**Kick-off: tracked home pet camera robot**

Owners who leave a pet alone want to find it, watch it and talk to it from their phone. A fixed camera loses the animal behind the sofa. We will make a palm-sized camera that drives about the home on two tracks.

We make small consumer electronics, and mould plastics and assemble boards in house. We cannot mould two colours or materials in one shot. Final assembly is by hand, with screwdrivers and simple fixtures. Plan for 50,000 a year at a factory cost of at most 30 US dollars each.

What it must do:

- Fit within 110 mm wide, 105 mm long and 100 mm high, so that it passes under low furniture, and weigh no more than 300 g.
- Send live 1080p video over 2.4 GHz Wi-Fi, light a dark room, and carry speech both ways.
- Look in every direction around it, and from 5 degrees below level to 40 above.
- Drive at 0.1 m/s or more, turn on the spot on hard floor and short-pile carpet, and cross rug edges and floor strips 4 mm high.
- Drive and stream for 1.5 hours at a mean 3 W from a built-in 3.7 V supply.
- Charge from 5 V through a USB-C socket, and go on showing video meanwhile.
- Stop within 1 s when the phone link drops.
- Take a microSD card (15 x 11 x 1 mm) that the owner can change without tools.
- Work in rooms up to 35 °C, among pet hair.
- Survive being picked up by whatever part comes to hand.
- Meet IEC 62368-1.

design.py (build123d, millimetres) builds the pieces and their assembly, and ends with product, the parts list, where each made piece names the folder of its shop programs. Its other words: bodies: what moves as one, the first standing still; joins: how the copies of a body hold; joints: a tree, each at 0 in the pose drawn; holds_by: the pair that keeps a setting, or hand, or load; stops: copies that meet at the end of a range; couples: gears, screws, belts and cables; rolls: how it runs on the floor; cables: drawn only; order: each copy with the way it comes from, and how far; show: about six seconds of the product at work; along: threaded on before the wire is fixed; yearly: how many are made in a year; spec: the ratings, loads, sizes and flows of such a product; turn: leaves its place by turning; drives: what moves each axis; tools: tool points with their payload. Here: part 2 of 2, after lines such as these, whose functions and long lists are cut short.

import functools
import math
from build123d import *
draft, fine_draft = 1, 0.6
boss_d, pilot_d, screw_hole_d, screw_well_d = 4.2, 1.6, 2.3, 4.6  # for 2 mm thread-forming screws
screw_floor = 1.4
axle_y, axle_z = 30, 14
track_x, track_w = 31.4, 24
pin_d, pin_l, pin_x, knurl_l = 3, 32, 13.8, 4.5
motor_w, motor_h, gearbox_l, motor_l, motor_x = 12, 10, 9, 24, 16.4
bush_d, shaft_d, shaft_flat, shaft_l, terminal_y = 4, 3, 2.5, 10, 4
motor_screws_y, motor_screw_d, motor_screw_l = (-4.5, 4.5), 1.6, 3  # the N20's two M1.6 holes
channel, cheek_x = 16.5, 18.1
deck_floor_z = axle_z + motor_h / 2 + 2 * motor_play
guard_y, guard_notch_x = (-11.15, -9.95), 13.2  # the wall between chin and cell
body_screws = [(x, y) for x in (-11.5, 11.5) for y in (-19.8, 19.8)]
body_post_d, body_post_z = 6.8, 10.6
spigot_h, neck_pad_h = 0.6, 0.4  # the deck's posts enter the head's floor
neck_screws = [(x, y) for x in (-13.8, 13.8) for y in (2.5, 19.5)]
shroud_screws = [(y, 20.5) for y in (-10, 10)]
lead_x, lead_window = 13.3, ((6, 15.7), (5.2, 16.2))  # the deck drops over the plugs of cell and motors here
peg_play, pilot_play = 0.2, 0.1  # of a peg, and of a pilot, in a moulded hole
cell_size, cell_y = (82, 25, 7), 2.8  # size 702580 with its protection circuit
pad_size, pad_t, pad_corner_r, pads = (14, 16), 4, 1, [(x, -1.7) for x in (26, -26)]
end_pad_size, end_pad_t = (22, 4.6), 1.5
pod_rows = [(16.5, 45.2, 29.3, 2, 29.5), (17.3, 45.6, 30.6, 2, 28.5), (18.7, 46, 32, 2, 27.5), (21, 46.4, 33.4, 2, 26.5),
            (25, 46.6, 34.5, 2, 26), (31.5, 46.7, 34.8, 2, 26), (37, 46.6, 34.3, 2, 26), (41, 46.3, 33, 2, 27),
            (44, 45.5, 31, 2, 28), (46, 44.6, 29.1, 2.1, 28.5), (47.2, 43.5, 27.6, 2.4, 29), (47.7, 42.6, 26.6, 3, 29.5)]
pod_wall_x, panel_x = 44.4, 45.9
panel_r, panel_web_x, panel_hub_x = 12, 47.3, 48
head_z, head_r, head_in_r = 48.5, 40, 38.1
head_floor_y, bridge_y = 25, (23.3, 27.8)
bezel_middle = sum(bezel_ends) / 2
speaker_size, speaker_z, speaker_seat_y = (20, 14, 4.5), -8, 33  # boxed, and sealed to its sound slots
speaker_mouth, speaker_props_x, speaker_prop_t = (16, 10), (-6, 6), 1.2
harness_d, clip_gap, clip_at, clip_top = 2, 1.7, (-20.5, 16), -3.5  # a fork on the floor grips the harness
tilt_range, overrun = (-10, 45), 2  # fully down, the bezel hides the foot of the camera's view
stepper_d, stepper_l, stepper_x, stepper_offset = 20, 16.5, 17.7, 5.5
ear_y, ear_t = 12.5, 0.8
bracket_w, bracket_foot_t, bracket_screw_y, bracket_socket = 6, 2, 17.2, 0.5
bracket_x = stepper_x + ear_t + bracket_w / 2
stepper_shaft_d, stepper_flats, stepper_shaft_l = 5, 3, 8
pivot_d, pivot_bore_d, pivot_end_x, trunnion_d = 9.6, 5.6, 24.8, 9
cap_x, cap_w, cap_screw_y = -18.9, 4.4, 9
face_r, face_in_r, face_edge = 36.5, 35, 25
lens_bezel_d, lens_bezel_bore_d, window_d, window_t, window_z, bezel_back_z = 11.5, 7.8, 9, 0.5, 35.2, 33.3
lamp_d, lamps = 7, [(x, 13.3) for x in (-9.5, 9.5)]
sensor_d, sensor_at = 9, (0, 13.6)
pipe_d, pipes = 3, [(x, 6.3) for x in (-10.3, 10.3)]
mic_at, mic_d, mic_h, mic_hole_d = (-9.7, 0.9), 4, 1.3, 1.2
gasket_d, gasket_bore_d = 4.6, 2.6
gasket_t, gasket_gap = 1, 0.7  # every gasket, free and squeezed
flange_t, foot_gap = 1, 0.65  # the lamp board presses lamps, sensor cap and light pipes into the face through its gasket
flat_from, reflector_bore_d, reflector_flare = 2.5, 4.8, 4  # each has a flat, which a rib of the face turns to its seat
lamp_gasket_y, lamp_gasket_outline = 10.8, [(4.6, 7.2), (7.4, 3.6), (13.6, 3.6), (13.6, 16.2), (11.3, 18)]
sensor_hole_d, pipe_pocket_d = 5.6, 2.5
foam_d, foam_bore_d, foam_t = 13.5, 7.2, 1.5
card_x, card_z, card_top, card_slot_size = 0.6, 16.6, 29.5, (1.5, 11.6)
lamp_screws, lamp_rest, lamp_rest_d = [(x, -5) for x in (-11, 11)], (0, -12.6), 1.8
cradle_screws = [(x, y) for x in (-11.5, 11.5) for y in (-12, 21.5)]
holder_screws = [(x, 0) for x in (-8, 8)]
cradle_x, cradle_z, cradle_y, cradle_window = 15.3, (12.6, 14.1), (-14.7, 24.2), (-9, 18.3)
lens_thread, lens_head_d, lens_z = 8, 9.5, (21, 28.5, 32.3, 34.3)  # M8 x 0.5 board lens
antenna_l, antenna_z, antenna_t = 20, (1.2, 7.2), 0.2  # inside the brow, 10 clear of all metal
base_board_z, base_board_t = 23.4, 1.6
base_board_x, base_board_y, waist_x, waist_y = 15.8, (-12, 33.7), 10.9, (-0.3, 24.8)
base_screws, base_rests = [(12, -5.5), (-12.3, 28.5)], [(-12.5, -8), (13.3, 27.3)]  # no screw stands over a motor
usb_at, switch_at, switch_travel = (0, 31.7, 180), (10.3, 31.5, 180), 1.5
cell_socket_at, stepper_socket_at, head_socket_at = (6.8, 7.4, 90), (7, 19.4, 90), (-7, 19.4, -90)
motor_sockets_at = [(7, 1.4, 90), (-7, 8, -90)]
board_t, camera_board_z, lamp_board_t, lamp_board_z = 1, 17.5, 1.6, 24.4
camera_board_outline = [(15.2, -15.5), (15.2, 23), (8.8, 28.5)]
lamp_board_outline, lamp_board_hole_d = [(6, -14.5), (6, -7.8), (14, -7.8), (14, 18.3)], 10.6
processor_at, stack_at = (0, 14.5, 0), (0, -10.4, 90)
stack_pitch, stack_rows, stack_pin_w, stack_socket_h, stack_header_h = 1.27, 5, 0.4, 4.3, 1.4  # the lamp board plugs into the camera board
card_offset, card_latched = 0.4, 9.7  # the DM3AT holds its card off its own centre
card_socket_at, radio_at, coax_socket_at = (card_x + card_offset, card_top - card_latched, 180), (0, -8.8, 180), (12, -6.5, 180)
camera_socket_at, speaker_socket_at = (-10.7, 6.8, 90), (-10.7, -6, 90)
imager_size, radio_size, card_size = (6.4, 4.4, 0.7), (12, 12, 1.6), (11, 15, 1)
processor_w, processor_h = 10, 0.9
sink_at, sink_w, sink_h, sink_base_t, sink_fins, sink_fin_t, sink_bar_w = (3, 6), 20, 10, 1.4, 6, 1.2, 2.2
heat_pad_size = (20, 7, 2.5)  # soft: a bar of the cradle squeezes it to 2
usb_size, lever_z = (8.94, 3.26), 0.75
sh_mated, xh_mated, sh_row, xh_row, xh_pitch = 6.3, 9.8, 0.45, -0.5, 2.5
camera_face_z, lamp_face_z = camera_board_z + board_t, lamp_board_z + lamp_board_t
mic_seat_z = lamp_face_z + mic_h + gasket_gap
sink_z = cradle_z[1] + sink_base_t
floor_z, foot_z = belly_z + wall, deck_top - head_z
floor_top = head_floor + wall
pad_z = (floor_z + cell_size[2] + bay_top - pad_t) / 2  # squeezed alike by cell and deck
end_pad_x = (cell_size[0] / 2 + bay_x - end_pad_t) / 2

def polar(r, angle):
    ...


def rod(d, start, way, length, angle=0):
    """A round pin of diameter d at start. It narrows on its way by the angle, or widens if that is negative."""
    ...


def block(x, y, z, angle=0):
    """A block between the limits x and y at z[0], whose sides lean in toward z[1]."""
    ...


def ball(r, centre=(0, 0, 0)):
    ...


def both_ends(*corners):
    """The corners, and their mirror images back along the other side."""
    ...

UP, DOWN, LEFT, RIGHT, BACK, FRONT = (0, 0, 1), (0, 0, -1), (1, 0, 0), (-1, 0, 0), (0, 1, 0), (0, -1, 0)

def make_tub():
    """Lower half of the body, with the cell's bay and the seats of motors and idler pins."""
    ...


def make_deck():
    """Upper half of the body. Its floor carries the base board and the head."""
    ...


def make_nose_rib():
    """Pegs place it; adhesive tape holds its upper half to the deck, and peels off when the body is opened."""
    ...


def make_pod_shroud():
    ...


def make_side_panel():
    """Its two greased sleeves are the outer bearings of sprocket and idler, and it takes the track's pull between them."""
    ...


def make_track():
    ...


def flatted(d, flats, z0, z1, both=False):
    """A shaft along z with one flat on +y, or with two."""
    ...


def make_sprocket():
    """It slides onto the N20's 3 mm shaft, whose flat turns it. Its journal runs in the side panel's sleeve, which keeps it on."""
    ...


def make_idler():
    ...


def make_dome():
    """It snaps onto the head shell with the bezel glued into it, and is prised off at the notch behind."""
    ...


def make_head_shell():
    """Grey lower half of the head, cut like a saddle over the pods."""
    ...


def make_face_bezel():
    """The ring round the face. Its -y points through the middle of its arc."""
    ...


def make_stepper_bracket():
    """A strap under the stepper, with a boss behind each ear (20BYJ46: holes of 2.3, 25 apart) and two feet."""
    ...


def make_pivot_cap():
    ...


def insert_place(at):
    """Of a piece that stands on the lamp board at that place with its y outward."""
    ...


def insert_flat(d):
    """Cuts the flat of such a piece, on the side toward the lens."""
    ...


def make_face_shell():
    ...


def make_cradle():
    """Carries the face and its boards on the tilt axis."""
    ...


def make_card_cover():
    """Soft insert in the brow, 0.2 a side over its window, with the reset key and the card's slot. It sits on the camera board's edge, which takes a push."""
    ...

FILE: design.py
def make_lens_bezel():
    with BuildPart() as bezel:
        add(rod(lens_bezel_d - 0.1, (0, 0, bezel_back_z), UP, 4) & ball(face_r))
        add(rod(lens_bezel_d + 1.6, (0, 0, bezel_back_z), UP, 3) & ball(face_in_r))
        add([rod(lens_bezel_bore_d, (0, 0, bezel_back_z), UP, 4), rod(window_d + 0.2, (0, 0, window_z), UP, 2, -15)], mode=Mode.SUBTRACT)
    return bezel.part


def make_lens_window():
    with BuildPart() as window:
        with BuildSketch():
            Circle(window_d / 2)
        extrude(amount=window_t)
    return window.part


def make_lens_foam():
    with BuildPart() as foam:
        with BuildSketch():
            Circle(foam_d / 2)
            Circle(foam_bore_d / 2, mode=Mode.SUBTRACT)
        extrude(amount=foam_t)
    return foam.part


def face_centre(at):
    """The head's centre, seen from a piece that stands on the lamp board at that place with its y outward."""
    return 0, -math.hypot(*at), -lamp_face_z


def reflector_bore(play=0):
    return rod(reflector_bore_d - play, (0, 0, 0), UP, 8, -reflector_flare)


def make_lamp_lens():
    """A spigot behind it centres the reflector."""
    centre = face_centre(lamps[0])
    with BuildPart() as lens:
        add(rod(lamp_d - 0.1, (0, 0, 0), UP, 12) & ball(face_r, centre))
        add(rod(lamp_d + 1.2, (0, 0, 0), UP, 12) & ball(face_in_r, centre))
        add([ball(face_in_r - flange_t, centre) - reflector_bore(peg_play), ball(face_in_r - flange_t - 0.6, centre), insert_flat(lamp_d)], mode=Mode.SUBTRACT)
    return lens.part


def make_lamp_reflector():
    with BuildPart() as reflector:
        add(rod(lamp_d + 1.3, (0, 0, foot_gap), UP, 8, fine_draft) & ball(face_in_r - flange_t, face_centre(lamps[0])))
        add([reflector_bore(), insert_flat(lamp_d)], mode=Mode.SUBTRACT)
    return reflector.part


def make_sensor_cap():
    centre = face_centre(sensor_at)
    outward = Vector(0, *reversed(polar(1, math.degrees(math.asin(sensor_at[1] / face_r)))))
    with BuildPart() as cap:
        add(rod(sensor_d - 0.1, (0, 0, foot_gap), UP, 12) & ball(face_r, centre))
        add(rod(sensor_d + 1.4, (0, 0, foot_gap), UP, 12, fine_draft) & ball(face_in_r, centre))
        add([rod(sensor_d - 1.8, (0, 0, 0), UP, 12, draft) & ball(face_in_r - 0.3, centre), insert_flat(sensor_d)], mode=Mode.SUBTRACT)
        add(Solid.make_torus(3.1, 0.9, Plane(Vector(centre) + outward * (face_r + 0.35), z_dir=outward)), mode=Mode.SUBTRACT)
    return cap.part


def make_light_pipe():
    centre = face_centre(pipes[0])
    with BuildPart() as pipe:
        add(rod(pipe_d - 0.1, (0, 0, foot_gap), UP, 12) & ball(face_r, centre))
        add(rod(pipe_d + 1.5, (0, 0, foot_gap), UP, 12, 2) & ball(face_in_r, centre))
        add([rod(pipe_pocket_d, (0, 0, 0), UP, 1.2), insert_flat(pipe_d)], mode=Mode.SUBTRACT)
    return pipe.part


def make_microphone_gasket():
    with BuildPart() as gasket:
        with BuildSketch():
            Circle(gasket_d / 2)
            Circle(gasket_bore_d / 2, mode=Mode.SUBTRACT)
        extrude(amount=gasket_t)
    return gasket.part


lamp_gasket_corners = [(x, y - lamp_gasket_y) for x, y in both_ends(*lamp_gasket_outline)]
lamp_gasket_holes = [(x, y - lamp_gasket_y, d) for places, d in ((lamps, reflector_bore_d), ([sensor_at], sensor_hole_d), (pipes, pipe_pocket_d)) for x, y in places]


def make_lamp_gasket():
    """It also keeps the lamps' light from the sensor."""
    with BuildPart() as gasket:
        with BuildSketch() as outline:
            Polygon(*lamp_gasket_corners, align=None)
            fillet(outline.vertices(), pad_corner_r)
            for x, y, d in lamp_gasket_holes:
                with Locations((x, y)):
                    Circle(d / 2, mode=Mode.SUBTRACT)
        extrude(amount=gasket_t)
    return gasket.part


def make_speaker_gasket():
    with BuildPart() as gasket:
        with BuildSketch():
            RectangleRounded(*speaker_size[:2], pad_corner_r)
            RectangleRounded(*speaker_mouth, pad_corner_r, mode=Mode.SUBTRACT)
        extrude(amount=gasket_t)
    return gasket.part


def foam_pad(size, thickness):
    with BuildPart() as pad:
        with BuildSketch():
            RectangleRounded(*size, pad_corner_r)
        extrude(amount=thickness)
    return pad.part


def make_cell_pad():
    return foam_pad(pad_size, pad_t)


def make_cell_end_pad():
    return foam_pad(end_pad_size, end_pad_t)


# Boards

base_board_outline = [(base_board_x, base_board_y[0]), (base_board_x, waist_y[0]), (waist_x, waist_y[0]), (waist_x, waist_y[1]),
                      (base_board_x, waist_y[1]), (base_board_x, base_board_y[1])]
board_corner_r, board_hole_d = 1, 2.2


def bare_board(half_outline, thickness, screws):
    with BuildPart() as board:
        with BuildSketch() as outline:
            Polygon(*both_ends(*half_outline), align=None)
            fillet(outline.vertices(), board_corner_r)
            with Locations(screws):
                Circle(board_hole_d / 2, mode=Mode.SUBTRACT)
        extrude(amount=thickness)
    return board.part


def make_base_board():
    return bare_board(base_board_outline, base_board_t, base_screws)


def make_camera_board():
    return bare_board(camera_board_outline, board_t, cradle_screws + holder_screws)


def make_lamp_board():
    with BuildPart() as board:
        add(bare_board(lamp_board_outline, lamp_board_t, lamp_screws))
        Hole(lamp_board_hole_d / 2)
    return board.part


# Bought parts

def centred(w, d, z0, z1, y=0):
    return block((-w / 2, w / 2), (y - d / 2, y + d / 2), (z0, z1))


def make_screw(length):
    """A 2 mm thread-forming pan head screw with a cross recess."""
    head_d, head_h = 3.8, 1.66
    with BuildPart() as screw:
        with BuildSketch(Plane.XZ):
            Polygon((0, -length), (0.2, -length), (1, 1.6 - length), (1, 0), (head_d / 2, 0), (head_d / 2, head_h / 2), (0.33 * head_d, head_h), (0, head_h), align=None)
        revolve(axis=Axis.Z)
        add([centred(2, 0.45, 0.6, 2), centred(0.45, 2, 0.6, 2)], mode=Mode.SUBTRACT)
    return screw.part


def make_countersunk_screw():
    with BuildPart() as screw:
        with BuildSketch(Plane.XZ):
            Polygon((0, -6), (0.2, -6), (1, -4.4), (1, -1.05), (1.95, -0.1), (0, -0.1), align=None)
        revolve(axis=Axis.Z)
        add([centred(2, 0.45, -0.9, 0), centred(0.45, 2, -0.9, 0)], mode=Mode.SUBTRACT)
    return screw.part


def make_motor_screw():
    """ISO 7046, with a head of 3."""
    r = motor_screw_d / 2
    with BuildPart() as screw:
        with BuildSketch(Plane.XZ):
            Polygon((0, -motor_screw_l), (r, -motor_screw_l), (r, r - 1.6), (1.5, -0.1), (1.5, 0), (0, 0), align=None)
        revolve(axis=Axis.Z)
        add([centred(1.6, 0.35, -0.7, 0), centred(0.35, 1.6, -0.7, 0)], mode=Mode.SUBTRACT)
    return screw.part


def make_idler_pin():
    with BuildPart() as pin:
        Cylinder(pin_d / 2, pin_l, align=(Align.CENTER, Align.CENTER, Align.MIN))
        chamfer(pin.edges().filter_by(GeomType.CIRCLE), 0.3)
        # The knurl's crests are 3.25 across and bite into the tub; they are drawn at the shaft's size
        with BuildSketch():
            with PolarLocations(pin_d / 2, 12):
                Rectangle(0.25, 0.25, rotation=45)
        extrude(amount=knurl_l, mode=Mode.SUBTRACT)
    return pin.part


def make_gear_motor():
    """Its gearbox's face lies on z = 0."""
    with BuildPart() as motor:
        add(centred(motor_w, motor_h, -gearbox_l, 0))
        add(rod(motor_w, (0, 0, -motor_l), UP, motor_l - gearbox_l) & centred(motor_w + 1, motor_h, -motor_l, 0))
        add([rod(bush_d, (0, 0, 0), UP, 0.7), rod(4.8, (0, 0, -motor_l), DOWN, 1)])
        add([block((x - 0.15, x + 0.15), (-0.75, 0.75), (-motor_l - 1.6, -motor_l)) for x in (-terminal_y, terminal_y)])
        add([rod(shaft_d + 0.06, (0, 0, -4), UP, 5), *(rod(motor_screw_d, (x, 0, 0), DOWN, 2.1) for x in motor_screws_y)], mode=Mode.SUBTRACT)
    return motor.part


def make_gear_motor_shaft():
    with BuildPart() as shaft:
        add([rod(shaft_d, (0, 0, -4), UP, 6), flatted(shaft_d, shaft_flat, 2, shaft_l)])
        add(rod(shaft_d + 1, (0, 0, shaft_l), DOWN, 1) - rod(shaft_d - 0.6, (0, 0, shaft_l), DOWN, 1, -45), mode=Mode.SUBTRACT)
    return shaft.part


def make_stepper():
    with BuildPart() as stepper:
        add(rod(stepper_d, (0, stepper_offset, 0), DOWN, stepper_l))
        with BuildSketch():
            with Locations((0, stepper_offset)):
                SlotCenterToCenter(2 * ear_y, 5.4)
                with GridLocations(2 * ear_y, 0, 2, 1):
                    Circle(screw_hole_d / 2, mode=Mode.SUBTRACT)
        extrude(amount=-ear_t)
        add([rod(8, (0, 0, 0), UP, 1.3), centred(12, 6, -12.5, -0.5, stepper_offset + stepper_d / 2 - 0.5)])
        add(rod(stepper_shaft_d + 0.06, (0, 0, -4), UP, 6), mode=Mode.SUBTRACT)
    return stepper.part


def make_stepper_shaft():
    with BuildPart() as shaft:
        add([rod(stepper_shaft_d, (0, 0, -4), UP, 5.5), flatted(stepper_shaft_d, stepper_flats, 1.5, stepper_shaft_l, both=True)])
    return shaft.part


def make_cell():
    length, width, thick = cell_size
    with BuildPart() as cell:
        add(centred(length, width, 0, thick))
        fillet(cell.edges().filter_by(Axis.X), 1.5)
        add(block((length / 2 - 4, length), (-width, width), (thick - 2, thick)), mode=Mode.SUBTRACT)
    return cell.part


def make_speaker():
    """Its closed back stands on z = 0."""
    with BuildPart() as speaker:
        with BuildSketch():
            RectangleRounded(*speaker_size[:2], 1)
        extrude(amount=speaker_size[2])
        with BuildSketch(Plane.XY.offset(speaker_size[2])):
            RectangleRounded(speaker_mouth[0] - 1, speaker_mouth[1] - 1, 2)
        extrude(amount=-0.6, mode=Mode.SUBTRACT)
    return speaker.part


def make_lens():
    back, neck, shoulder, front = lens_z
    with BuildPart() as lens:
        add([rod(lens_thread, (0, 0, back), UP, neck - back), rod(lens_head_d, (0, 0, neck), UP, shoulder - neck), rod(7, (0, 0, shoulder), UP, front - shoulder)])
        add(rod(6.2, (0, 0, front), DOWN, 0.8, 60), mode=Mode.SUBTRACT)
        add(ball(2.4, (0, 0, front - 2.4)))
    return lens.part


def make_lens_holder():
    with BuildPart() as holder:
        add([centred(11, 11, 0, 4), rod(lens_thread + 1.8, (0, 0, 0), UP, 9), centred(2 * holder_screws[1][0], 3, 0, 4)])
        add([rod(4, (x, y, 0), UP, 5.4) for x, y in holder_screws])
        add([centred(9, 9, 0, 2.4), rod(lens_thread, (0, 0, 0), UP, 9), *(rod(pilot_d, (x, y, 0), UP, 6) for x, y in holder_screws)], mode=Mode.SUBTRACT)
    return holder.part


def make_slab(w, d, h):
    with BuildPart() as slab:
        Box(w, d, h, align=(Align.CENTER, Align.CENTER, Align.MIN))
    return slab.part


def make_heat_sink():
    with BuildPart() as sink:
        Box(sink_w, sink_w, sink_base_t, align=(Align.CENTER, Align.CENTER, Align.MIN))
        with GridLocations((sink_w - sink_fin_t) / (sink_fins - 1), 0, sink_fins, 1):
            Box(sink_fin_t, sink_w, sink_h, align=(Align.CENTER, Align.CENTER, Align.MIN))
    return sink.part


def make_antenna():
    """As it is stuck on."""
    with BuildPart() as antenna:
        add((block((-antenna_l / 2, antenna_l / 2), (0, head_r), antenna_z) & ball(face_in_r)) - ball(face_in_r - antenna_t))
    return antenna.part


def make_microphone():
    with BuildPart() as microphone:
        Cylinder(mic_d / 2, mic_h, align=(Align.CENTER, Align.CENTER, Align.MIN))
    return microphone.part


def make_socket(w, d, h, y):
    """An upright wire-to-board socket, with a key slot on one side."""
    with BuildPart() as socket:
        add(centred(w, d, 0, h, y))
        add([centred(w - 1, d - 1, 1, h, y), centred(1, 1, 2, h, y + d / 2 - 0.4)], mode=Mode.SUBTRACT)
    return socket.part


def make_plug(w, d, h, y, mated):
    with BuildPart() as plug:
        add([centred(w - 0.96, d - 0.96, 1, h, y), centred(0.9, 1, 2.2, h, y + d / 2 - 0.6), centred(w, d - 0.2, h, mated, y)])
    return plug.part


def make_usb_socket():
    with BuildPart() as socket:
        with BuildSketch(Plane.XZ.offset(-3.4)):
            with Locations((0, usb_size[1] / 2)):
                SlotOverall(*usb_size)
        extrude(amount=6.8)
        with BuildSketch(Plane.XZ.offset(-2.8)):
            with Locations((0, usb_size[1] / 2)):
                SlotOverall(8.34, 2.56)
                Rectangle(6.69, 0.7, mode=Mode.SUBTRACT)
        extrude(amount=6.3, mode=Mode.SUBTRACT)
    return socket.part


def make_switch():
    with BuildPart() as switch:
        add(centred(6.7, 2.6, 0, 1.5, -0.3))
        add([centred(2.6 + switch_travel, 1.2, 0.3, 1.2, -0.4), centred(1.4 + switch_travel, 2, 0.3, 1.2, -1.5)], mode=Mode.SUBTRACT)
    return switch.part


def make_switch_lever():
    with BuildPart() as lever:
        add([centred(2.6, 1.1, 0.35, 1.15, -0.4), centred(1.3, 4.4, 0.35, 1.15, -2.5)])
    return lever.part


def make_card_socket():
    with BuildPart() as socket:
        add(centred(13.85, 15.9, 0, 1.7))
        add(centred(card_size[0] + 0.1, card_size[1], 0.35, 1.45, card_size[1] / 2 - card_latched).translate((-card_offset, 0, 0)), mode=Mode.SUBTRACT)
    return socket.part


def make_stack_socket():
    """Its spring contacts lie against the header's pins."""
    with BuildPart() as socket:
        add(centred(3, stack_rows * stack_pitch + 0.4, 0, stack_socket_h))
        with BuildSketch(Plane.XY.offset(1)):
            with GridLocations(stack_pitch, stack_pitch, 2, stack_rows):
                Rectangle(stack_pin_w, stack_pin_w)
        extrude(amount=stack_socket_h, mode=Mode.SUBTRACT)
    return socket.part


def make_stack_header():
    with BuildPart() as header:
        add(centred(3.4, stack_rows * stack_pitch, 0, stack_header_h))
        with BuildSketch():
            with GridLocations(stack_pitch, stack_pitch, 2, stack_rows):
                Rectangle(stack_pin_w, stack_pin_w)
        extrude(amount=stack_header_h + 3)
    return header.part


def make_coax_socket():
    with BuildPart() as socket:
        add([centred(2.6, 2.6, 0, 0.4), rod(2, (0, 0, 0), UP, 2.2)])
    return socket.part


# Places

HEAD = Pos(0, 0, head_z)
FACE = HEAD * Rot(90, 0, 0)
BASE_BOARD, CAMERA_BOARD, LAMP_BOARD = Pos(0, 0, base_board_z), FACE * Pos(0, 0, camera_board_z), FACE * Pos(0, 0, lamp_board_z)
SIDES = Rot(0, 0, 0), Rot(0, 0, 180)  # the right drive is the left one turned about
sh_2, sh_4, xh_3 = (4, 2.9, 4.25, sh_row), (6, 2.9, 4.25, sh_row), (9.9, 5.75, 7, xh_row)


def facing(at, way):
    return Location(Plane(origin=at, z_dir=way))


def on_axle(x, y):
    return Location(Plane.YZ.offset(x)) * Pos(y, axle_z)


def on_top(board, thickness, at):
    return board * Pos(at[0], at[1], thickness) * Rot(0, 0, at[2])


def underneath(board, at):
    return board * Pos(at[0], at[1], 0) * Rot(0, 0, at[2]) * Rot(0, 180, 0)


def on_base(at):
    return on_top(BASE_BOARD, base_board_t, at)


def on_lamp_board(at):
    return FACE * insert_place(at)


STEPPER = HEAD * Location(Plane((stepper_x, 0, 0), FRONT, RIGHT))
SPEAKER = HEAD * Location(Plane((0, bridge_y[1], speaker_z), LEFT, BACK))
sh_2_places = [*map(on_base, motor_sockets_at), underneath(CAMERA_BOARD, speaker_socket_at)]
sh_4_places = [on_base(stepper_socket_at), on_base(head_socket_at), underneath(CAMERA_BOARD, camera_socket_at)]

if __name__ == "__main__":
    shroud, panel, track, sprocket, idler = make_pod_shroud(), make_side_panel(), make_track(), make_sprocket(), make_idler()
    pin, motor, motor_shaft, cell_pad, end_pad = make_idler_pin(), make_gear_motor(), make_gear_motor_shaft(), make_cell_pad(), make_cell_end_pad()
    lamp_lens, reflector, pipe, lamp_led = make_lamp_lens(), make_lamp_reflector(), make_light_pipe(), make_slab(3.5, 2.8, 0.7)
    screw, long_screw, sunk_screw, motor_screw = make_screw(6), make_screw(10), make_countersunk_screw(), make_motor_screw()
    socket_2, socket_4, plug_2, plug_4 = make_socket(*sh_2), make_socket(*sh_4), make_plug(*sh_2, sh_mated), make_plug(*sh_4, sh_mated)
    assembly = Compound(children=[
        make_tub(),  # Tub-1
        make_deck(),  # Deck-1
        make_nose_rib(),  # Nose rib-1
        *[side * shroud for side in SIDES],  # Pod shroud
        *[side * panel for side in SIDES],  # Side panel
        *[on_axle(x, 0) * track for x in (track_x, -track_x)],  # Track
        *[side * on_axle(track_x, axle_y) * sprocket for side in SIDES],  # Sprocket
        *[side * on_axle(track_x, -axle_y) * idler for side in SIDES],  # Idler
        *[side * on_axle(pin_x, -axle_y) * pin for side in SIDES],  # Idler pin
        *[side * on_axle(motor_x, axle_y) * motor for side in SIDES],  # Gear motor
        *[side * on_axle(motor_x, axle_y) * motor_shaft for side in SIDES],  # Gear motor shaft
        Pos(0, cell_y, floor_z) * make_cell(),  # Battery-1
        *[Pos(*at, pad_z) * cell_pad for at in pads],  # Cell pad
        *[Location(Plane((side * end_pad_x, cell_y, floor_z + 0.3 + end_pad_size[1] / 2), BACK, (side, 0, 0))) * end_pad for side in (1, -1)],  # Cell end pad
        BASE_BOARD * make_base_board(),  # Base board-1
        on_base(usb_at) * make_usb_socket(),  # USB-C socket-1
        on_base(switch_at) * make_switch(),  # Power switch-1
        on_base(switch_at) * Pos(switch_travel / 2, 0) * make_switch_lever(),  # Power switch lever-1
        on_base(cell_socket_at) * Pos(xh_pitch, 0) * make_socket(*xh_3),  # Battery socket-1
        on_base(cell_socket_at) * Pos(xh_pitch, 0) * make_plug(*xh_3, xh_mated),  # Battery plug-1
        *[place * socket_2 for place in sh_2_places],  # Two-way socket
        *[place * plug_2 for place in sh_2_places],  # Two-way plug
        *[place * socket_4 for place in sh_4_places],  # Four-way socket
        *[place * plug_4 for place in sh_4_places],  # Four-way plug
        HEAD * make_head_shell(),  # Head shell-1
        HEAD * make_dome(),  # Dome-1
        HEAD * Rot(-bezel_middle, 0, 0) * make_face_bezel(),  # Face bezel-1
        HEAD * Pos(cap_x, 0, 0) * make_pivot_cap(),  # Pivot cap-1
        HEAD * Pos(bracket_x, 0, stepper_offset) * make_stepper_bracket(),  # Stepper bracket-1
        STEPPER * make_stepper(),  # Tilt stepper-1
        STEPPER * make_stepper_shaft(),  # Tilt stepper shaft-1
        SPEAKER * make_speaker(),  # Speaker-1
        SPEAKER * Pos(0, 0, speaker_size[2]) * make_speaker_gasket(),  # Speaker gasket-1
        FACE * make_face_shell(),  # Face shell-1
        FACE * make_cradle(),  # Cradle-1
        FACE * make_card_cover(),  # Card cover-1
        FACE * make_lens_bezel(),  # Lens bezel-1
        FACE * Pos(0, 0, window_z) * make_lens_window(),  # Lens window-1
        FACE * Pos(0, 0, bezel_back_z - foam_t) * make_lens_foam(),  # Lens foam-1
        *[on_lamp_board(at) * lamp_lens for at in lamps],  # Lamp lens
        *[on_lamp_board(at) * reflector for at in lamps],  # Lamp reflector
        *[FACE * Pos(*at, lamp_face_z) * lamp_led for at in lamps],  # Lamp LED
        on_lamp_board(sensor_at) * make_sensor_cap(),  # Sensor cap-1
        on_lamp_board(pipes[0]) * pipe,  # White light pipe-1
        on_lamp_board(pipes[1]) * pipe,  # Red light pipe-1
        FACE * Pos(0, lamp_gasket_y, lamp_face_z) * make_lamp_gasket(),  # Lamp gasket-1
        FACE * Pos(*mic_at, lamp_face_z) * make_microphone(),  # Microphone-1
        FACE * Pos(*mic_at, mic_seat_z - gasket_t) * make_microphone_gasket(),  # Microphone gasket-1
        LAMP_BOARD * make_lamp_board(),  # Lamp board-1
        CAMERA_BOARD * make_camera_board(),  # Camera board-1
        on_top(CAMERA_BOARD, board_t, stack_at) * make_stack_socket(),  # Stack socket-1
        underneath(LAMP_BOARD, stack_at) * make_stack_header(),  # Stack header-1
        FACE * Pos(0, 0, camera_face_z) * make_slab(*imager_size),  # Image sensor-1
        FACE * Pos(0, 0, camera_face_z) * make_lens_holder(),  # Lens holder-1
        FACE * make_lens(),  # Lens-1
        on_top(CAMERA_BOARD, board_t, processor_at) * make_slab(processor_w, processor_w, processor_h),  # Video processor-1
        underneath(CAMERA_BOARD, (*sink_at, 0)) * make_slab(*heat_pad_size),  # Heat pad-1
        underneath(FACE * Pos(0, 0, sink_z), (*sink_at, 0)) * make_heat_sink(),  # Heat sink-1
        underneath(CAMERA_BOARD, radio_at) * make_slab(*radio_size),  # Wi-Fi module-1
        underneath(CAMERA_BOARD, coax_socket_at) * make_coax_socket(),  # Antenna socket-1
        underneath(CAMERA_BOARD, card_socket_at) * make_card_socket(),  # Card socket-1
        FACE * Pos(card_x, card_top - card_size[1] / 2, card_z - card_size[2] / 2) * make_slab(*card_size),  # Memory card-1
        FACE * make_antenna(),  # Antenna-1
        *[facing((x, y, body_post_z - screw_floor), DOWN) * screw for x, y in body_screws],  # Screw
        *[Pos(x, y, base_board_z + base_board_t) * screw for x, y in base_screws],  # Screw
        *[HEAD * Pos(x, y, floor_top + neck_pad_h) * screw for x, y in neck_screws],  # Screw
        *[HEAD * Pos(cap_x, y, screw_floor) * screw for y in (-cap_screw_y, cap_screw_y)],  # Screw
        *[HEAD * Pos(bracket_x, y, stepper_offset + bracket_foot_t / 2) * screw for y in (-bracket_screw_y, bracket_screw_y)],  # Screw
        *[HEAD * facing((stepper_x, y, stepper_offset), RIGHT) * screw for y in (-ear_y, ear_y)],  # Screw
        *[underneath(LAMP_BOARD, (*at, 0)) * screw for at in lamp_screws],  # Screw
        *[underneath(CAMERA_BOARD, (*at, 0)) * screw for at in holder_screws],  # Screw
        *[FACE * facing((x, y, cradle_z[0]), DOWN) * long_screw for x, y in cradle_screws],  # Cradle screw
        *[side * facing((panel_x, y, z), LEFT) * sunk_screw for side in SIDES for y, z in shroud_screws],  # Shroud screw
        *[side * on_axle(cheek_x, axle_y + y) * motor_screw for side in SIDES for y in motor_screws_y],  # Motor screw
    ])


def made(name, material, finish):
    return {name: {"folder": name.lower().replace(" ", "_"), "material": material, "finish": finish}}


def bought(name, what, finish, material, grams, **more):
    return {name: {"bought": what, "finish": finish, "material": material, "grams": grams, **more}}


def copies(name, *numbers):
    return [f"{name}-{n}" for n in numbers]


def one(*names):
    return [f"{name}-1" for name in names]


def put(names, way, travel):
    return {"put": [names] if isinstance(names, str) else names, "from": way, "travel": travel}


def cable(d, colour, *stations):
    """Stations: (body, place, direction)."""
    return {"d": d, "finish": f"{colour} plastic", "through": [[body, [round(v, 2) for v in at], list(way)] for body, at, way in stations]}


def plug_top(place, x=0, row=sh_row, mated=sh_mated):
    return tuple((place * Pos(x, row, mated)).position)


def in_head(x, y, z):
    return x, y, head_z + z


white, grey, black, gloss = "#f1f1f3 plastic", "#b4b6ba plastic", "#1c1c1e plastic", "#232326 plastic"
gear_motor = "N20 brushed gear motor 3.7 V 0.5 W, 100:1 gearbox, 120 rpm, 0.08 N m stall, with suppression capacitor"
tilt_stepper = "20BYJ46 geared stepper motor 5 V 1 W bipolar, 64:1 gearbox, 0.025 N m"
slide_switch = "slide switch MSK-12C02, 12 V 50 mA, lever 3 mm"


def motor_leads(side, socket, window_y):
    """Red and black lead from a motor's tags, over the cell and up through the deck. side: 1 the right motor, -1 the left."""
    tag_x, over_cell, leads = side * (motor_l - motor_x + 1.2), floor_z + cell_size[2] + 1.8, []
    for k, colour in ((0, "red"), (1, "black")):
        y, gap = -side * (axle_y - terminal_y + 2 * terminal_y * k), 0.9 * k
        stations = [("body", (tag_x, y, axle_z + 0.7 * k), (0.5 * (side > 0) * (1 - k), side, 0.9 * k))]
        if k:
            stations.append(("body", (tag_x, -side * (axle_y - 2), axle_z + 3.2), (0, side, 0)))
        if side > 0:  # held between a boss and the cheek, clear of the chin
            stations += [("body", (14.5 + gap, y, z), BACK) for y, z in ((-20.5, axle_z - 0.7), (guard_y[0], over_cell))]
            stations.append(("body", (lead_x + gap, 1.5, over_cell), BACK))
        else:
            stations.append(("body", (gap - 8.2, 19.8, over_cell), FRONT))
        top, x = plug_top(socket, side * (k - 0.5)), side * (lead_x + gap - 0.5)
        stations += [("body", (x, window_y, deck_floor_z + 1), UP), ("body", (x, window_y, top[2] - 3), UP),
                     ("body", ((x + top[0]) / 2, (window_y + top[1]) / 2, top[2] + 2.8), (top[0] - x, top[1] - window_y, 0)), ("body", top, DOWN)]
        leads.append(cable(0.8, colour, *stations))
    return leads


def cell_leads():
    """AWG 22."""
    leads = []
    for k, colour in enumerate(("red", "yellow", "black")):
        top = plug_top(on_base(cell_socket_at), xh_pitch * k, xh_row, xh_mated)
        y, z, x = cell_socket_at[1] + 1.2 + 1.8 * k, floor_z + cell_size[2] + 1.2, lead_x + 1.4
        leads.append(cable(1.3, colour, ("body", (cell_size[0] / 2 - 1.2, y, z - 3.2), (-0.2, 0, 1)), ("body", (34, y, z + 0.2), RIGHT), ("body", (cheek_x - 0.6, y, z), RIGHT),
                           ("body", (x, y, deck_floor_z + 0.4), UP), ("body", (x + 0.6, top[1], top[2]), UP),
                           ("body", ((x + 0.6 + top[0]) / 2, top[1], top[2] + 4), RIGHT), ("body", top, DOWN)))
    return leads


def stepper_leads():
    """Two leads for each phase, from the stepper's cover down to the base board."""
    return [cable(0.8, colour, ("body", in_head(25 + k, 6, 16.5), BACK), ("body", in_head(18, 13.5 + k, 15.5), (-1, 0.2, -0.2)),
                  ("body", in_head(7.5, 18.5 + k, 0), (-0.15, 0.1, -1)), ("body", plug_top(sh_4_places[0], k), DOWN))
            for k, colour in ((-1.5, "blue"), (-0.5, "yellow"), (0.5, "orange"), (1.5, "white"))]


def through_pivot(plug, bend, y, z):
    """Stations from a plug on the camera board, by a bend behind it, along the pivot's bore."""
    return [("face", plug, BACK), ("face", in_head(*bend), (0, 1, -bend[2] / 4)), ("face", in_head(-15, y, z), RIGHT), ("face", in_head(-pivot_end_x, y, z), RIGHT)]


def speaker_leads():
    """From the camera board through the hollow pivot, in a slack loop, to the speaker's box."""
    x, y = clip_at
    return [cable(0.7, colour, *through_pivot(plug_top(sh_2_places[2], -k), (-9.5, k - 4, k - 4.5), k, -1.2), ("body", in_head(k - 31, 7, -1), BACK),
                  ("body", in_head(x - 3, y + k, clip_top - 1), LEFT), ("body", in_head(x + 3, y + k, clip_top - 1), LEFT),
                  ("body", in_head(k - 9.5, 22, 1.5), (0.2, 1, 0.3)), ("body", in_head(k - 8.5, bridge_y[1] + 2, speaker_z + speaker_size[1] / 2), DOWN))
            for k, colour in ((-0.5, "red"), (0.5, "black"))]


def harness():
    """Four cores of AWG 28. It twists in the pivot's bore, and is gripped in the fork."""
    x, y = clip_at
    return cable(harness_d, "grey", *through_pivot(plug_top(sh_4_places[2]), (-8.5, -3.5, 4.5), 0, 0.8), ("body", in_head(-33, 8, -2.5), (0, 1, -0.4)),
                 ("body", in_head(x - 3, y, clip_top - 3), LEFT), ("body", in_head(x + 4, y, clip_top - 3), LEFT), ("body", plug_top(sh_4_places[1]), DOWN))


def coax():
    """From the radio, behind the heat sink, up to the brow."""
    x, y, _ = coax_socket_at
    behind = sink_h + 1.5 - sink_z
    return cable(0.8, "black", ("face", in_head(x - 1, 2 - camera_board_z, y), (-1, 0.5, 0)), ("face", in_head(5.5, -8.5, y), (-0.3, 1, 0)), ("face", in_head(4.8, behind, 0), UP),
                 ("face", in_head(4.8, behind, 24), UP), ("face", in_head(0, -sum(antenna_z) / 2, face_in_r - 0.9), (-1, 0, 0.4)))


product = {
    "name": "Tracked home pet camera robot",
    "yearly": 50000,
    "pieces": {
        **made("Tub", "ABS", "#e2e3e6 plastic"), **made("Deck", "ABS", "#dcdde0 plastic"), **made("Nose rib", "ABS", "#66686d plastic"),
        **made("Pod shroud", "ABS", white), **made("Side panel", "ABS", "#e2e3e6 plastic"), **made("Track", "rubber NR", "black rubber"),
        **made("Sprocket", "acetal (POM)", "#38383a plastic"), **made("Idler", "acetal (POM)", "#38383a plastic"),
        **made("Cell pad", "foam", "dark grey foam"), **made("Cell end pad", "foam", "dark grey foam"), **made("Stepper bracket", "ABS", black),
        **made("Head shell", "ABS", grey), **made("Dome", "ABS", gloss), **made("Face bezel", "ABS", gloss), **made("Pivot cap", "acetal (POM)", "white plastic"),
        **made("Face shell", "ABS", black), **made("Cradle", "ABS", black), **made("Card cover", "TPE", black),
        **made("Lens bezel", "ABS", "#17152a plastic"), **made("Lens window", "PC", "clear"), **made("Lens foam", "foam", "black foam"),
        **made("Lamp lens", "PC", "clear"), **made("Lamp reflector", "PC", "#fbf8dc plastic"), **made("Sensor cap", "PC", "#0c0c10 plastic"),
        "White light pipe": {"folder": "light_pipe", "material": "PC", "finish": "#ffffff plastic"},
        "Red light pipe": {"folder": "light_pipe", "material": "PC", "finish": "#a3202c plastic"},

        **made("Microphone gasket", "foam", "black foam"), **made("Lamp gasket", "foam", "black foam"), **made("Speaker gasket", "foam", "black foam"),
        **made("Base board", "FR4", "#1d6b3c plastic"), **made("Camera board", "FR4", "#16181a plastic"), **made("Lamp board", "FR4", "#f4f4f0 plastic"),
        **bought("Gear motor", gear_motor, "steel", "steel", 9.2,
                 threads=[{"male": False, "d": motor_screw_d, "pitch": 0.35, "from": [x, 0, 0], "to": [x, 0, -2.1]} for x in motor_screws_y]),
        **bought("Gear motor shaft", gear_motor, "steel", "steel", 0.8),
        **bought("Tilt stepper", tilt_stepper, "steel", "steel", 23), **bought("Tilt stepper shaft", tilt_stepper, "brass", "brass", 1.5),
        **bought("Battery", "lithium polymer cell 702580, 3.7 V 1.5 Ah, 3 A, with protection circuit and thermistor", "aluminium", "lithium polymer", 31),
        **bought("Speaker", "box speaker 20 x 14 x 4.5 with closed back, 8 ohm 1 W", black, "PC", 2.5),
        **bought("Lens", "board camera lens M8 x 0.5, 3.6 mm, 2 MP", "#6a5cc0 plastic", "glass", 2,
                 threads=[{"male": True, "d": lens_thread, "pitch": 0.5, "from": [0, 0, lens_z[1]], "to": [0, 0, lens_z[0]]}]),
        **bought("Lens holder", "board camera lens holder M8 x 0.5, holes 16 apart", black, "PC", 0.6,
                 threads=[{"male": False, "d": lens_thread, "pitch": 0.5, "from": [0, 0, 9], "to": [0, 0, 2.4]}]),
        **bought("Image sensor", "GC2083 image sensor, 2 MP, CSP, 2.8 V 0.1 W", "#3a2f55 plastic", "glass", 0.05),
        **bought("Video processor", "Ingenic T31 video processor, QFN-88, 0.5 W", black, "epoxy", 0.3),
        **bought("Heat pad", "soft thermal gap pad 20 x 7 x 2.5, 3 W/mK, tacky on both sides", "grey rubber", "silicone", 1),
        **bought("Heat sink", "finned heat sink 20 x 20 x 10, black anodised", "#202022 paint", "aluminium", 4.9),
        **bought("Wi-Fi module", "RTL8189FTV SDIO Wi-Fi module 2.4 GHz, 3.3 V, 12 x 12", "#1f6f5c plastic", "FR4", 0.5),
        **bought("Antenna", "self-adhesive flexible antenna 2.4 GHz with coaxial lead", "#2a2a2a plastic", "polyimide", 0.2),
        **bought("Antenna socket", "U.FL coaxial socket with its plug", "brass", "brass", 0.03),
        **bought("Card socket", "push-push microSD socket DM3AT", "steel", "stainless steel", 0.5),
        **bought("Memory card", "microSD card 128 GB", black, "epoxy", 0.25),
        **bought("Stack socket", "board-to-board socket 2 x 5, 1.27 pitch, SMD, 1 A", black, "LCP", 0.15),
        **bought("Stack header", "board-to-board header 2 x 5, 1.27 pitch, SMD, 1 A", black, "LCP", 0.1),
        **bought("Lamp LED", "white LED 2835, 3 V 60 mA, 26 lm", "#f2dc3c plastic", "PPA", 0.03),
        **bought("Microphone", "electret microphone CMC-4013-SMT, 4 x 1.3, 2 V", "aluminium", "aluminium", 0.1),
        **bought("USB-C socket", "USB-C charging socket USB4125, 5 V 3 A", "steel", "stainless steel", 0.7),
        **bought("Power switch", slide_switch, "steel", "steel", 0.1), **bought("Power switch lever", slide_switch, black, "PA6", 0.02),
        **bought("Battery socket", "JST XH socket B3B-XH-A, 3-way, 3 A", "white plastic", "PA6", 0.35),
        **bought("Battery plug", "JST XH plug XHP-3, 3-way, 3 A", "white plastic", "PA6", 0.3),
        **bought("Two-way socket", "JST SH socket BM02B, 2-way, 1 A", "#e8e0cc plastic", "PA6", 0.06),
        **bought("Two-way plug", "JST SH plug SHR-02V, 2-way, 1 A", "white plastic", "PBT", 0.04),
        **bought("Four-way socket", "JST SH socket BM04B, 4-way, 1 A", "#e8e0cc plastic", "PA6", 0.1),
        **bought("Four-way plug", "JST SH plug SHR-04V, 4-way, 1 A", "white plastic", "PBT", 0.06),
        **bought("Shroud screw", "countersunk thread-forming screw for plastics KB2x6", "zinc steel", "steel", 0.14,
                 threads=[{"male": True, "d": 2, "pitch": -0.9, "from": [0, 0, -1.05], "to": [0, 0, -6]}]),
        **bought("Motor screw", f"countersunk screw ISO 7046 M{motor_screw_d}x{motor_screw_l}, with locking patch", "zinc steel", "steel", 0.06,
                 threads=[{"male": True, "d": motor_screw_d, "pitch": 0.35, "from": [0, 0, -0.8], "to": [0, 0, -motor_screw_l]}]),
        **bought("Idler pin", f"steel shaft {pin_d} x {pin_l}, nickel plated, straight knurl at one end", "steel", "steel", 1.8),
        "Screw": {"bought": "TAPPING 2x6"}, "Cradle screw": {"bought": "TAPPING 2x10"},
    },
    "bodies": {
        "body": ["Tub-1"],
        "left sprocket": ["Sprocket-1", "Gear motor shaft-1"], "right sprocket": ["Sprocket-2", "Gear motor shaft-2"],
        "left idler": ["Idler-1"], "right idler": ["Idler-2"], "switch lever": ["Power switch lever-1"],
        "face": [*one("Face shell", "Cradle", "Tilt stepper shaft", "Card cover", "Lens bezel", "Lens window", "Lens foam", "Sensor cap", "White light pipe",
                      "Red light pipe", "Microphone", "Microphone gasket", "Lamp board", "Camera board", "Lens holder", "Lens", "Image sensor", "Video processor", "Heat pad",
                      "Heat sink", "Wi-Fi module", "Antenna socket", "Card socket", "Memory card", "Antenna", "Lamp gasket", "Stack socket", "Stack header"),
                 *(c for name in ("Lamp lens", "Lamp reflector", "Lamp LED") for c in copies(name, 1, 2)),
                 "Two-way socket-3", "Two-way plug-3", "Four-way socket-3", "Four-way plug-3", *copies("Screw", 17, 18, 19, 20), *copies("Cradle screw", 1, 2, 3, 4)],
    },
    "joins": [
        # Flats turn this hub and the pivot's collar keeps it on; the press only takes up its play
        ["Cradle-1", "Tilt stepper shaft-1", "press"],
        *([c, "Tub-1", "press"] for c in copies("Idler pin", 1, 2)), ["Card cover-1", "Face shell-1", "press"],
        # A hand presses a panel on with some 15 N and the dome with 55 N; a blade in their notches prises them off
        *([c, "Deck-1", "snap"] for c in copies("Side panel", 1, 2)), ["Dome-1", "Head shell-1", "snap"],
        # Adhesive tape, or the piece's own adhesive back
        *([c, "Deck-1", "glue"] for c in ("Nose rib-1", *copies("Cell pad", 1, 2))), *([c, "Battery-1", "glue"] for c in copies("Cell end pad", 1, 2)),
        ["Lens window-1", "Lens bezel-1", "glue"], ["Lens foam-1", "Lens bezel-1", "glue"], ["Microphone gasket-1", "Face shell-1", "glue"],
        ["Lamp gasket-1", "Lamp board-1", "glue"], ["Speaker gasket-1", "Speaker-1", "glue"],
        ["Antenna-1", "Face shell-1", "glue"], ["Heat pad-1", "Camera board-1", "glue"], ["Heat sink-1", "Heat pad-1", "glue"],
        # Glue; on the lens it locks the thread after focusing
        ["Lens bezel-1", "Face shell-1", "glue"], ["Face bezel-1", "Dome-1", "glue"], ["Speaker-1", "Head shell-1", "glue"], ["Lens-1", "Lens holder-1", "glue"],
        # The socket's push-push latch holds the card, and their friction locks hold the plugs
        ["Memory card-1", "Card socket-1", "press"], ["Battery plug-1", "Battery socket-1", "press"],
        *([f"{ways} plug-{n}", f"{ways} socket-{n}", "press"] for ways in ("Two-way", "Four-way") for n in (1, 2, 3)),
        *([c, "Base board-1", "solder"] for c in (*one("USB-C socket", "Power switch", "Battery socket"), *copies("Two-way socket", 1, 2), *copies("Four-way socket", 1, 2))),
        *([c, "Camera board-1", "solder"] for c in (*one("Image sensor", "Video processor", "Wi-Fi module", "Antenna socket", "Card socket", "Stack socket"), "Two-way socket-3", "Four-way socket-3")),
        *([c, "Lamp board-1", "solder"] for c in ("Microphone-1", "Stack header-1", *copies("Lamp LED", 1, 2))),
    ],
    "joints": [
        {"name": "left track", "type": "hinge", "on": "body", "moves": "left sprocket", "at": [track_x, axle_y, axle_z], "axis": LEFT},
        {"name": "right track", "type": "hinge", "on": "body", "moves": "right sprocket", "at": [-track_x, -axle_y, axle_z], "axis": LEFT},
        {"name": "left idler", "type": "hinge", "on": "body", "moves": "left idler", "at": [track_x, -axle_y, axle_z], "axis": LEFT},
        {"name": "right idler", "type": "hinge", "on": "body", "moves": "right idler", "at": [-track_x, axle_y, axle_z], "axis": LEFT},
        {"name": "tilt", "type": "hinge", "on": "body", "moves": "face", "at": [0, 0, head_z], "axis": RIGHT, "range": tilt_range},
        {"name": "power", "type": "slide", "on": "body", "moves": "switch lever", "at": [switch_at[0], switch_at[1], base_board_z + base_board_t + lever_z], "axis": LEFT,
         "range": [0, switch_travel], "holds_by": ["Power switch lever-1", "Power switch-1"]},
    ],
    "stops": [{"joint": "power", "at": at, "between": ["Power switch lever-1", "Power switch-1"]} for at in (0, switch_travel)],
    "couples": [{"follows": f"{side} idler", "drive": f"{side} track", "between": [f"Idler-{n}", f"Sprocket-{n}"], "belt": f"Track-{n}"} for n, side in ((1, "left"), (2, "right"))],
    "rolls": {"along": FRONT, "wheels": [["left track", "Sprocket-1"], ["right track", "Sprocket-2"], ["left idler", "Idler-1"], ["right idler", "Idler-2"]]},
    # The unpowered gearboxes hold. The face finds its zero against a stop, 2 degrees past its range.
    "drives": [
        *({"joint": f"{side} track", "by": [f"Gear motor-{n}", f"Gear motor shaft-{n}"], "rated": 0.025, "peak": 0.08, "speed": 720} for n, side in ((1, "left"), (2, "right"))),
        {"joint": "tilt", "by": ["Tilt stepper-1", "Tilt stepper shaft-1"], "rated": 0.02, "peak": 0.025, "speed": 30},
    ],
    "tools": [{"on": "Lens window-1", "at": [0, -window_z - window_t, head_z], "payload_kg": 0}],
    # Rails
    #   VBUS 5 V 1.5 A, from the USB-C socket by a resettable 2 A fuse to the charger (0.5 A); through a diode it stands in for the cell
    #   VBAT 3.7 V, from the protected cell by the three-core lead (plus, thermistor, minus), a 3 A plug and a resettable 3 A fuse
    #   VSYS 3.7 V 2.7 A at the peak, VBAT behind the power switch's transistor: both track bridges (1.2 A) and the step-up (1.5 A)
    #   5 V 0.9 A at the peak, stepped up on the base board from any VSYS over 2.5 V: the stepper's bridge (0.2 A) and the head (0.7 A)
    #   HEAD 5 V, behind a switch that limits at 0.9 A: 0.3 A while streaming, 0.12 A more for the lamps and 0.28 A for the speaker's peaks
    #   3 V 0.05 A for the controller, made on the base board
    #   3.3 V 0.65 A, 2.8 V 0.03 A, 1.8 V 0.15 A and 0.8 V 0.6 A, made on the camera board; 2.8 V for the microphone, made on the lamp board
    # Loads
    #   Left and right gear motor, 0.2 A rated and 0.6 A stalled: one DRV8833 that limits at 0.6 A, a red and a black lead each
    #   Tilt stepper, 0.1 A a phase: a second DRV8833, four leads
    #   Camera board: four-core harness (HEAD, ground, two serial lines) through the hollow pivot
    #   Speaker: amplifier on the camera board, two leads through the hollow pivot
    #   Lamps, indicators, light sensor, microphone: lamp board, plugged into the camera board
    #   Antenna: Wi-Fi module, coaxial lead
    # The power switch cuts VSYS. The track bridges sleep while the controller is in reset, charging, or 0.5 s without a command.
    # The controller reads each motor's shunt, and stops one that takes over 0.35 A for 1 s. The tilt works while charging.
    # The controller pauses the charger, second by second, so that its own temperature sensor stays under 65 C.
    # Unwatched, the image sensor is off and the processor sleeps; at 3.3 V the controller switches off step-up, tilt and head.
    "cables": [*motor_leads(1, sh_2_places[0], 6.8), *motor_leads(-1, sh_2_places[1], 9), *cell_leads(), *stepper_leads(), *speaker_leads(), harness(), coax()],
    # Service: with the dome prised off, the plugs lie open and four screws free the face with its drive.
    # A side panel and two screws free a shroud and its track. The cell is built in: with both shrouds off, four screws free the tub, and it lifts out.
    # The deck drops over the loose plugs, leads are laid into the pivot's slot and the fork, and the tracks are stretched over the guide rings; these have no step
    "order": [
        {"group": "lamp board", "steps": [{"put": ["Lamp board-1"]}, put(["Lamp LED-1", "Lamp LED-2", "Microphone-1"], FRONT, 8), put("Stack header-1", BACK, 8), put("Lamp gasket-1", FRONT, 8)]},
        {"group": "camera board", "steps": [
            {"put": ["Camera board-1"]}, put(one("Image sensor", "Video processor", "Stack socket"), FRONT, 8),
            put([*one("Wi-Fi module", "Antenna socket", "Card socket"), "Two-way socket-3", "Four-way socket-3"], BACK, 8),
            put("Lens holder-1", FRONT, 8), put(copies("Screw", 19, 20), BACK, 10), put("Lens-1", FRONT, 10), put("Heat pad-1", BACK, 8), put("Heat sink-1", BACK, 8)]},
        {"group": "tilt drive", "steps": [{"put": ["Stepper bracket-1"]}, put(one("Tilt stepper", "Tilt stepper shaft"), RIGHT, 25), put(copies("Screw", 15, 16), RIGHT, 15)]},
        {"group": "face", "steps": [
            {"put": ["Face shell-1"]}, put("Lens bezel-1", BACK, 40), put("Lens window-1", FRONT, 5), put(one("Lens foam", "Microphone gasket"), BACK, 40),
            {"put": ["Card cover-1"], "path": [[0, 0, -3], [0, 25, 0]]}, {"put": ["Antenna-1"], "path": [[0, 0, -3], [0, 15, 0]]},
            put("Sensor cap-1", BACK, 40), put([*copies("Lamp lens", 1, 2), *one("White light pipe", "Red light pipe")], BACK, 40), put(copies("Lamp reflector", 1, 2), BACK, 40),
            put("@lamp board", BACK, 40), put(copies("Screw", 17, 18), BACK, 35), put("@camera board", BACK, 40),
            put("Cradle-1", BACK, 25), put(copies("Cradle screw", 1, 2, 3, 4), BACK, 35), put("Four-way plug-3", BACK, 25), put("Memory card-1", UP, 25),
            put("@tilt drive", LEFT, 12)]},
        {"group": "base board", "steps": [
            {"put": ["Base board-1"]},
            put([*one("USB-C socket", "Battery socket"), *copies("Two-way socket", 1, 2), *copies("Four-way socket", 1, 2)], UP, 10),
            put(one("Power switch", "Power switch lever"), UP, 10)]},
        {"group": "deck", "steps": [{"put": ["Deck-1"]}, put(copies("Cell pad", 1, 2), DOWN, 10)]},
        {"group": "cell", "steps": [{"put": ["Battery-1"]}, put("Cell end pad-1", LEFT, 5), put("Cell end pad-2", RIGHT, 5)]},
        {"group": "speaker", "steps": [{"put": ["Speaker-1"]}, put("Speaker gasket-1", BACK, 5)]},
        {"group": "dome", "steps": [{"put": ["Dome-1"]}, {**put("Face bezel-1", DOWN, 45), "turn": {"at": [0, 0, head_z], "axis": LEFT, "angle": 5}}]},
        {"put": ["Tub-1"]},
        put("Idler pin-1", LEFT, 35), put("Idler pin-2", RIGHT, 35),
        put(["Gear motor-1", "Gear motor shaft-1"], UP, 15), put(copies("Motor screw", 1, 2), LEFT, 12),
        put(["Gear motor-2", "Gear motor shaft-2"], UP, 15), put(copies("Motor screw", 3, 4), RIGHT, 12),
        put("@cell", UP, 15), put("@deck", UP, 15), put(copies("Screw", 1, 2, 3, 4), DOWN, 15), put("Nose rib-1", FRONT, 12),
        {"put": ["@base board"], "path": [[0, -2.5, 0], [0, 0, 20]]}, put(copies("Screw", 5, 6), UP, 20),
        put([*copies("Two-way plug", 1, 2), "Battery plug-1"], UP, 15),
        put("Head shell-1", UP, 15), put(copies("Screw", 7, 8, 9, 10), UP, 35), put("@speaker", UP, 30),
        put("@face", UP, 50), put(copies("Four-way plug", 1, 2), UP, 40), {"put": ["Two-way plug-3"], "path": [[0, 20, 0], [0, 0, 40]]},
        put("Pivot cap-1", UP, 45), put(copies("Screw", 11, 12, 13, 14), UP, 45), put("@dome", UP, 55),
        *(step for n, way in ((1, LEFT), (2, RIGHT)) for step in (
            put([f"Sprocket-{n}", f"Idler-{n}"], way, 30), put(f"Track-{n}", way, 30), put(f"Pod shroud-{n}", way, 35),
            put(copies("Shroud screw", 2 * n - 1, 2 * n), way, 10), put(f"Side panel-{n}", way, 15))),
    ],
    "show": [
        {"move": {"roll": 120}, "seconds": 1.5}, {"move": {"tilt": 45}, "seconds": 1.5}, {"light": True, "seconds": 0.5},
        {"move": {"tilt": -10}, "seconds": 1.8}, {"move": {"roll": 0, "tilt": 0}, "seconds": 1.5},
    ],
    "spec": {"grams": 270, "size": [2 * panel_hub_x, 2 * max(row[1] for row in pod_rows), head_z + head_r], "volts": 3.7, "watts": 3, "run_hours": 1.5},
}
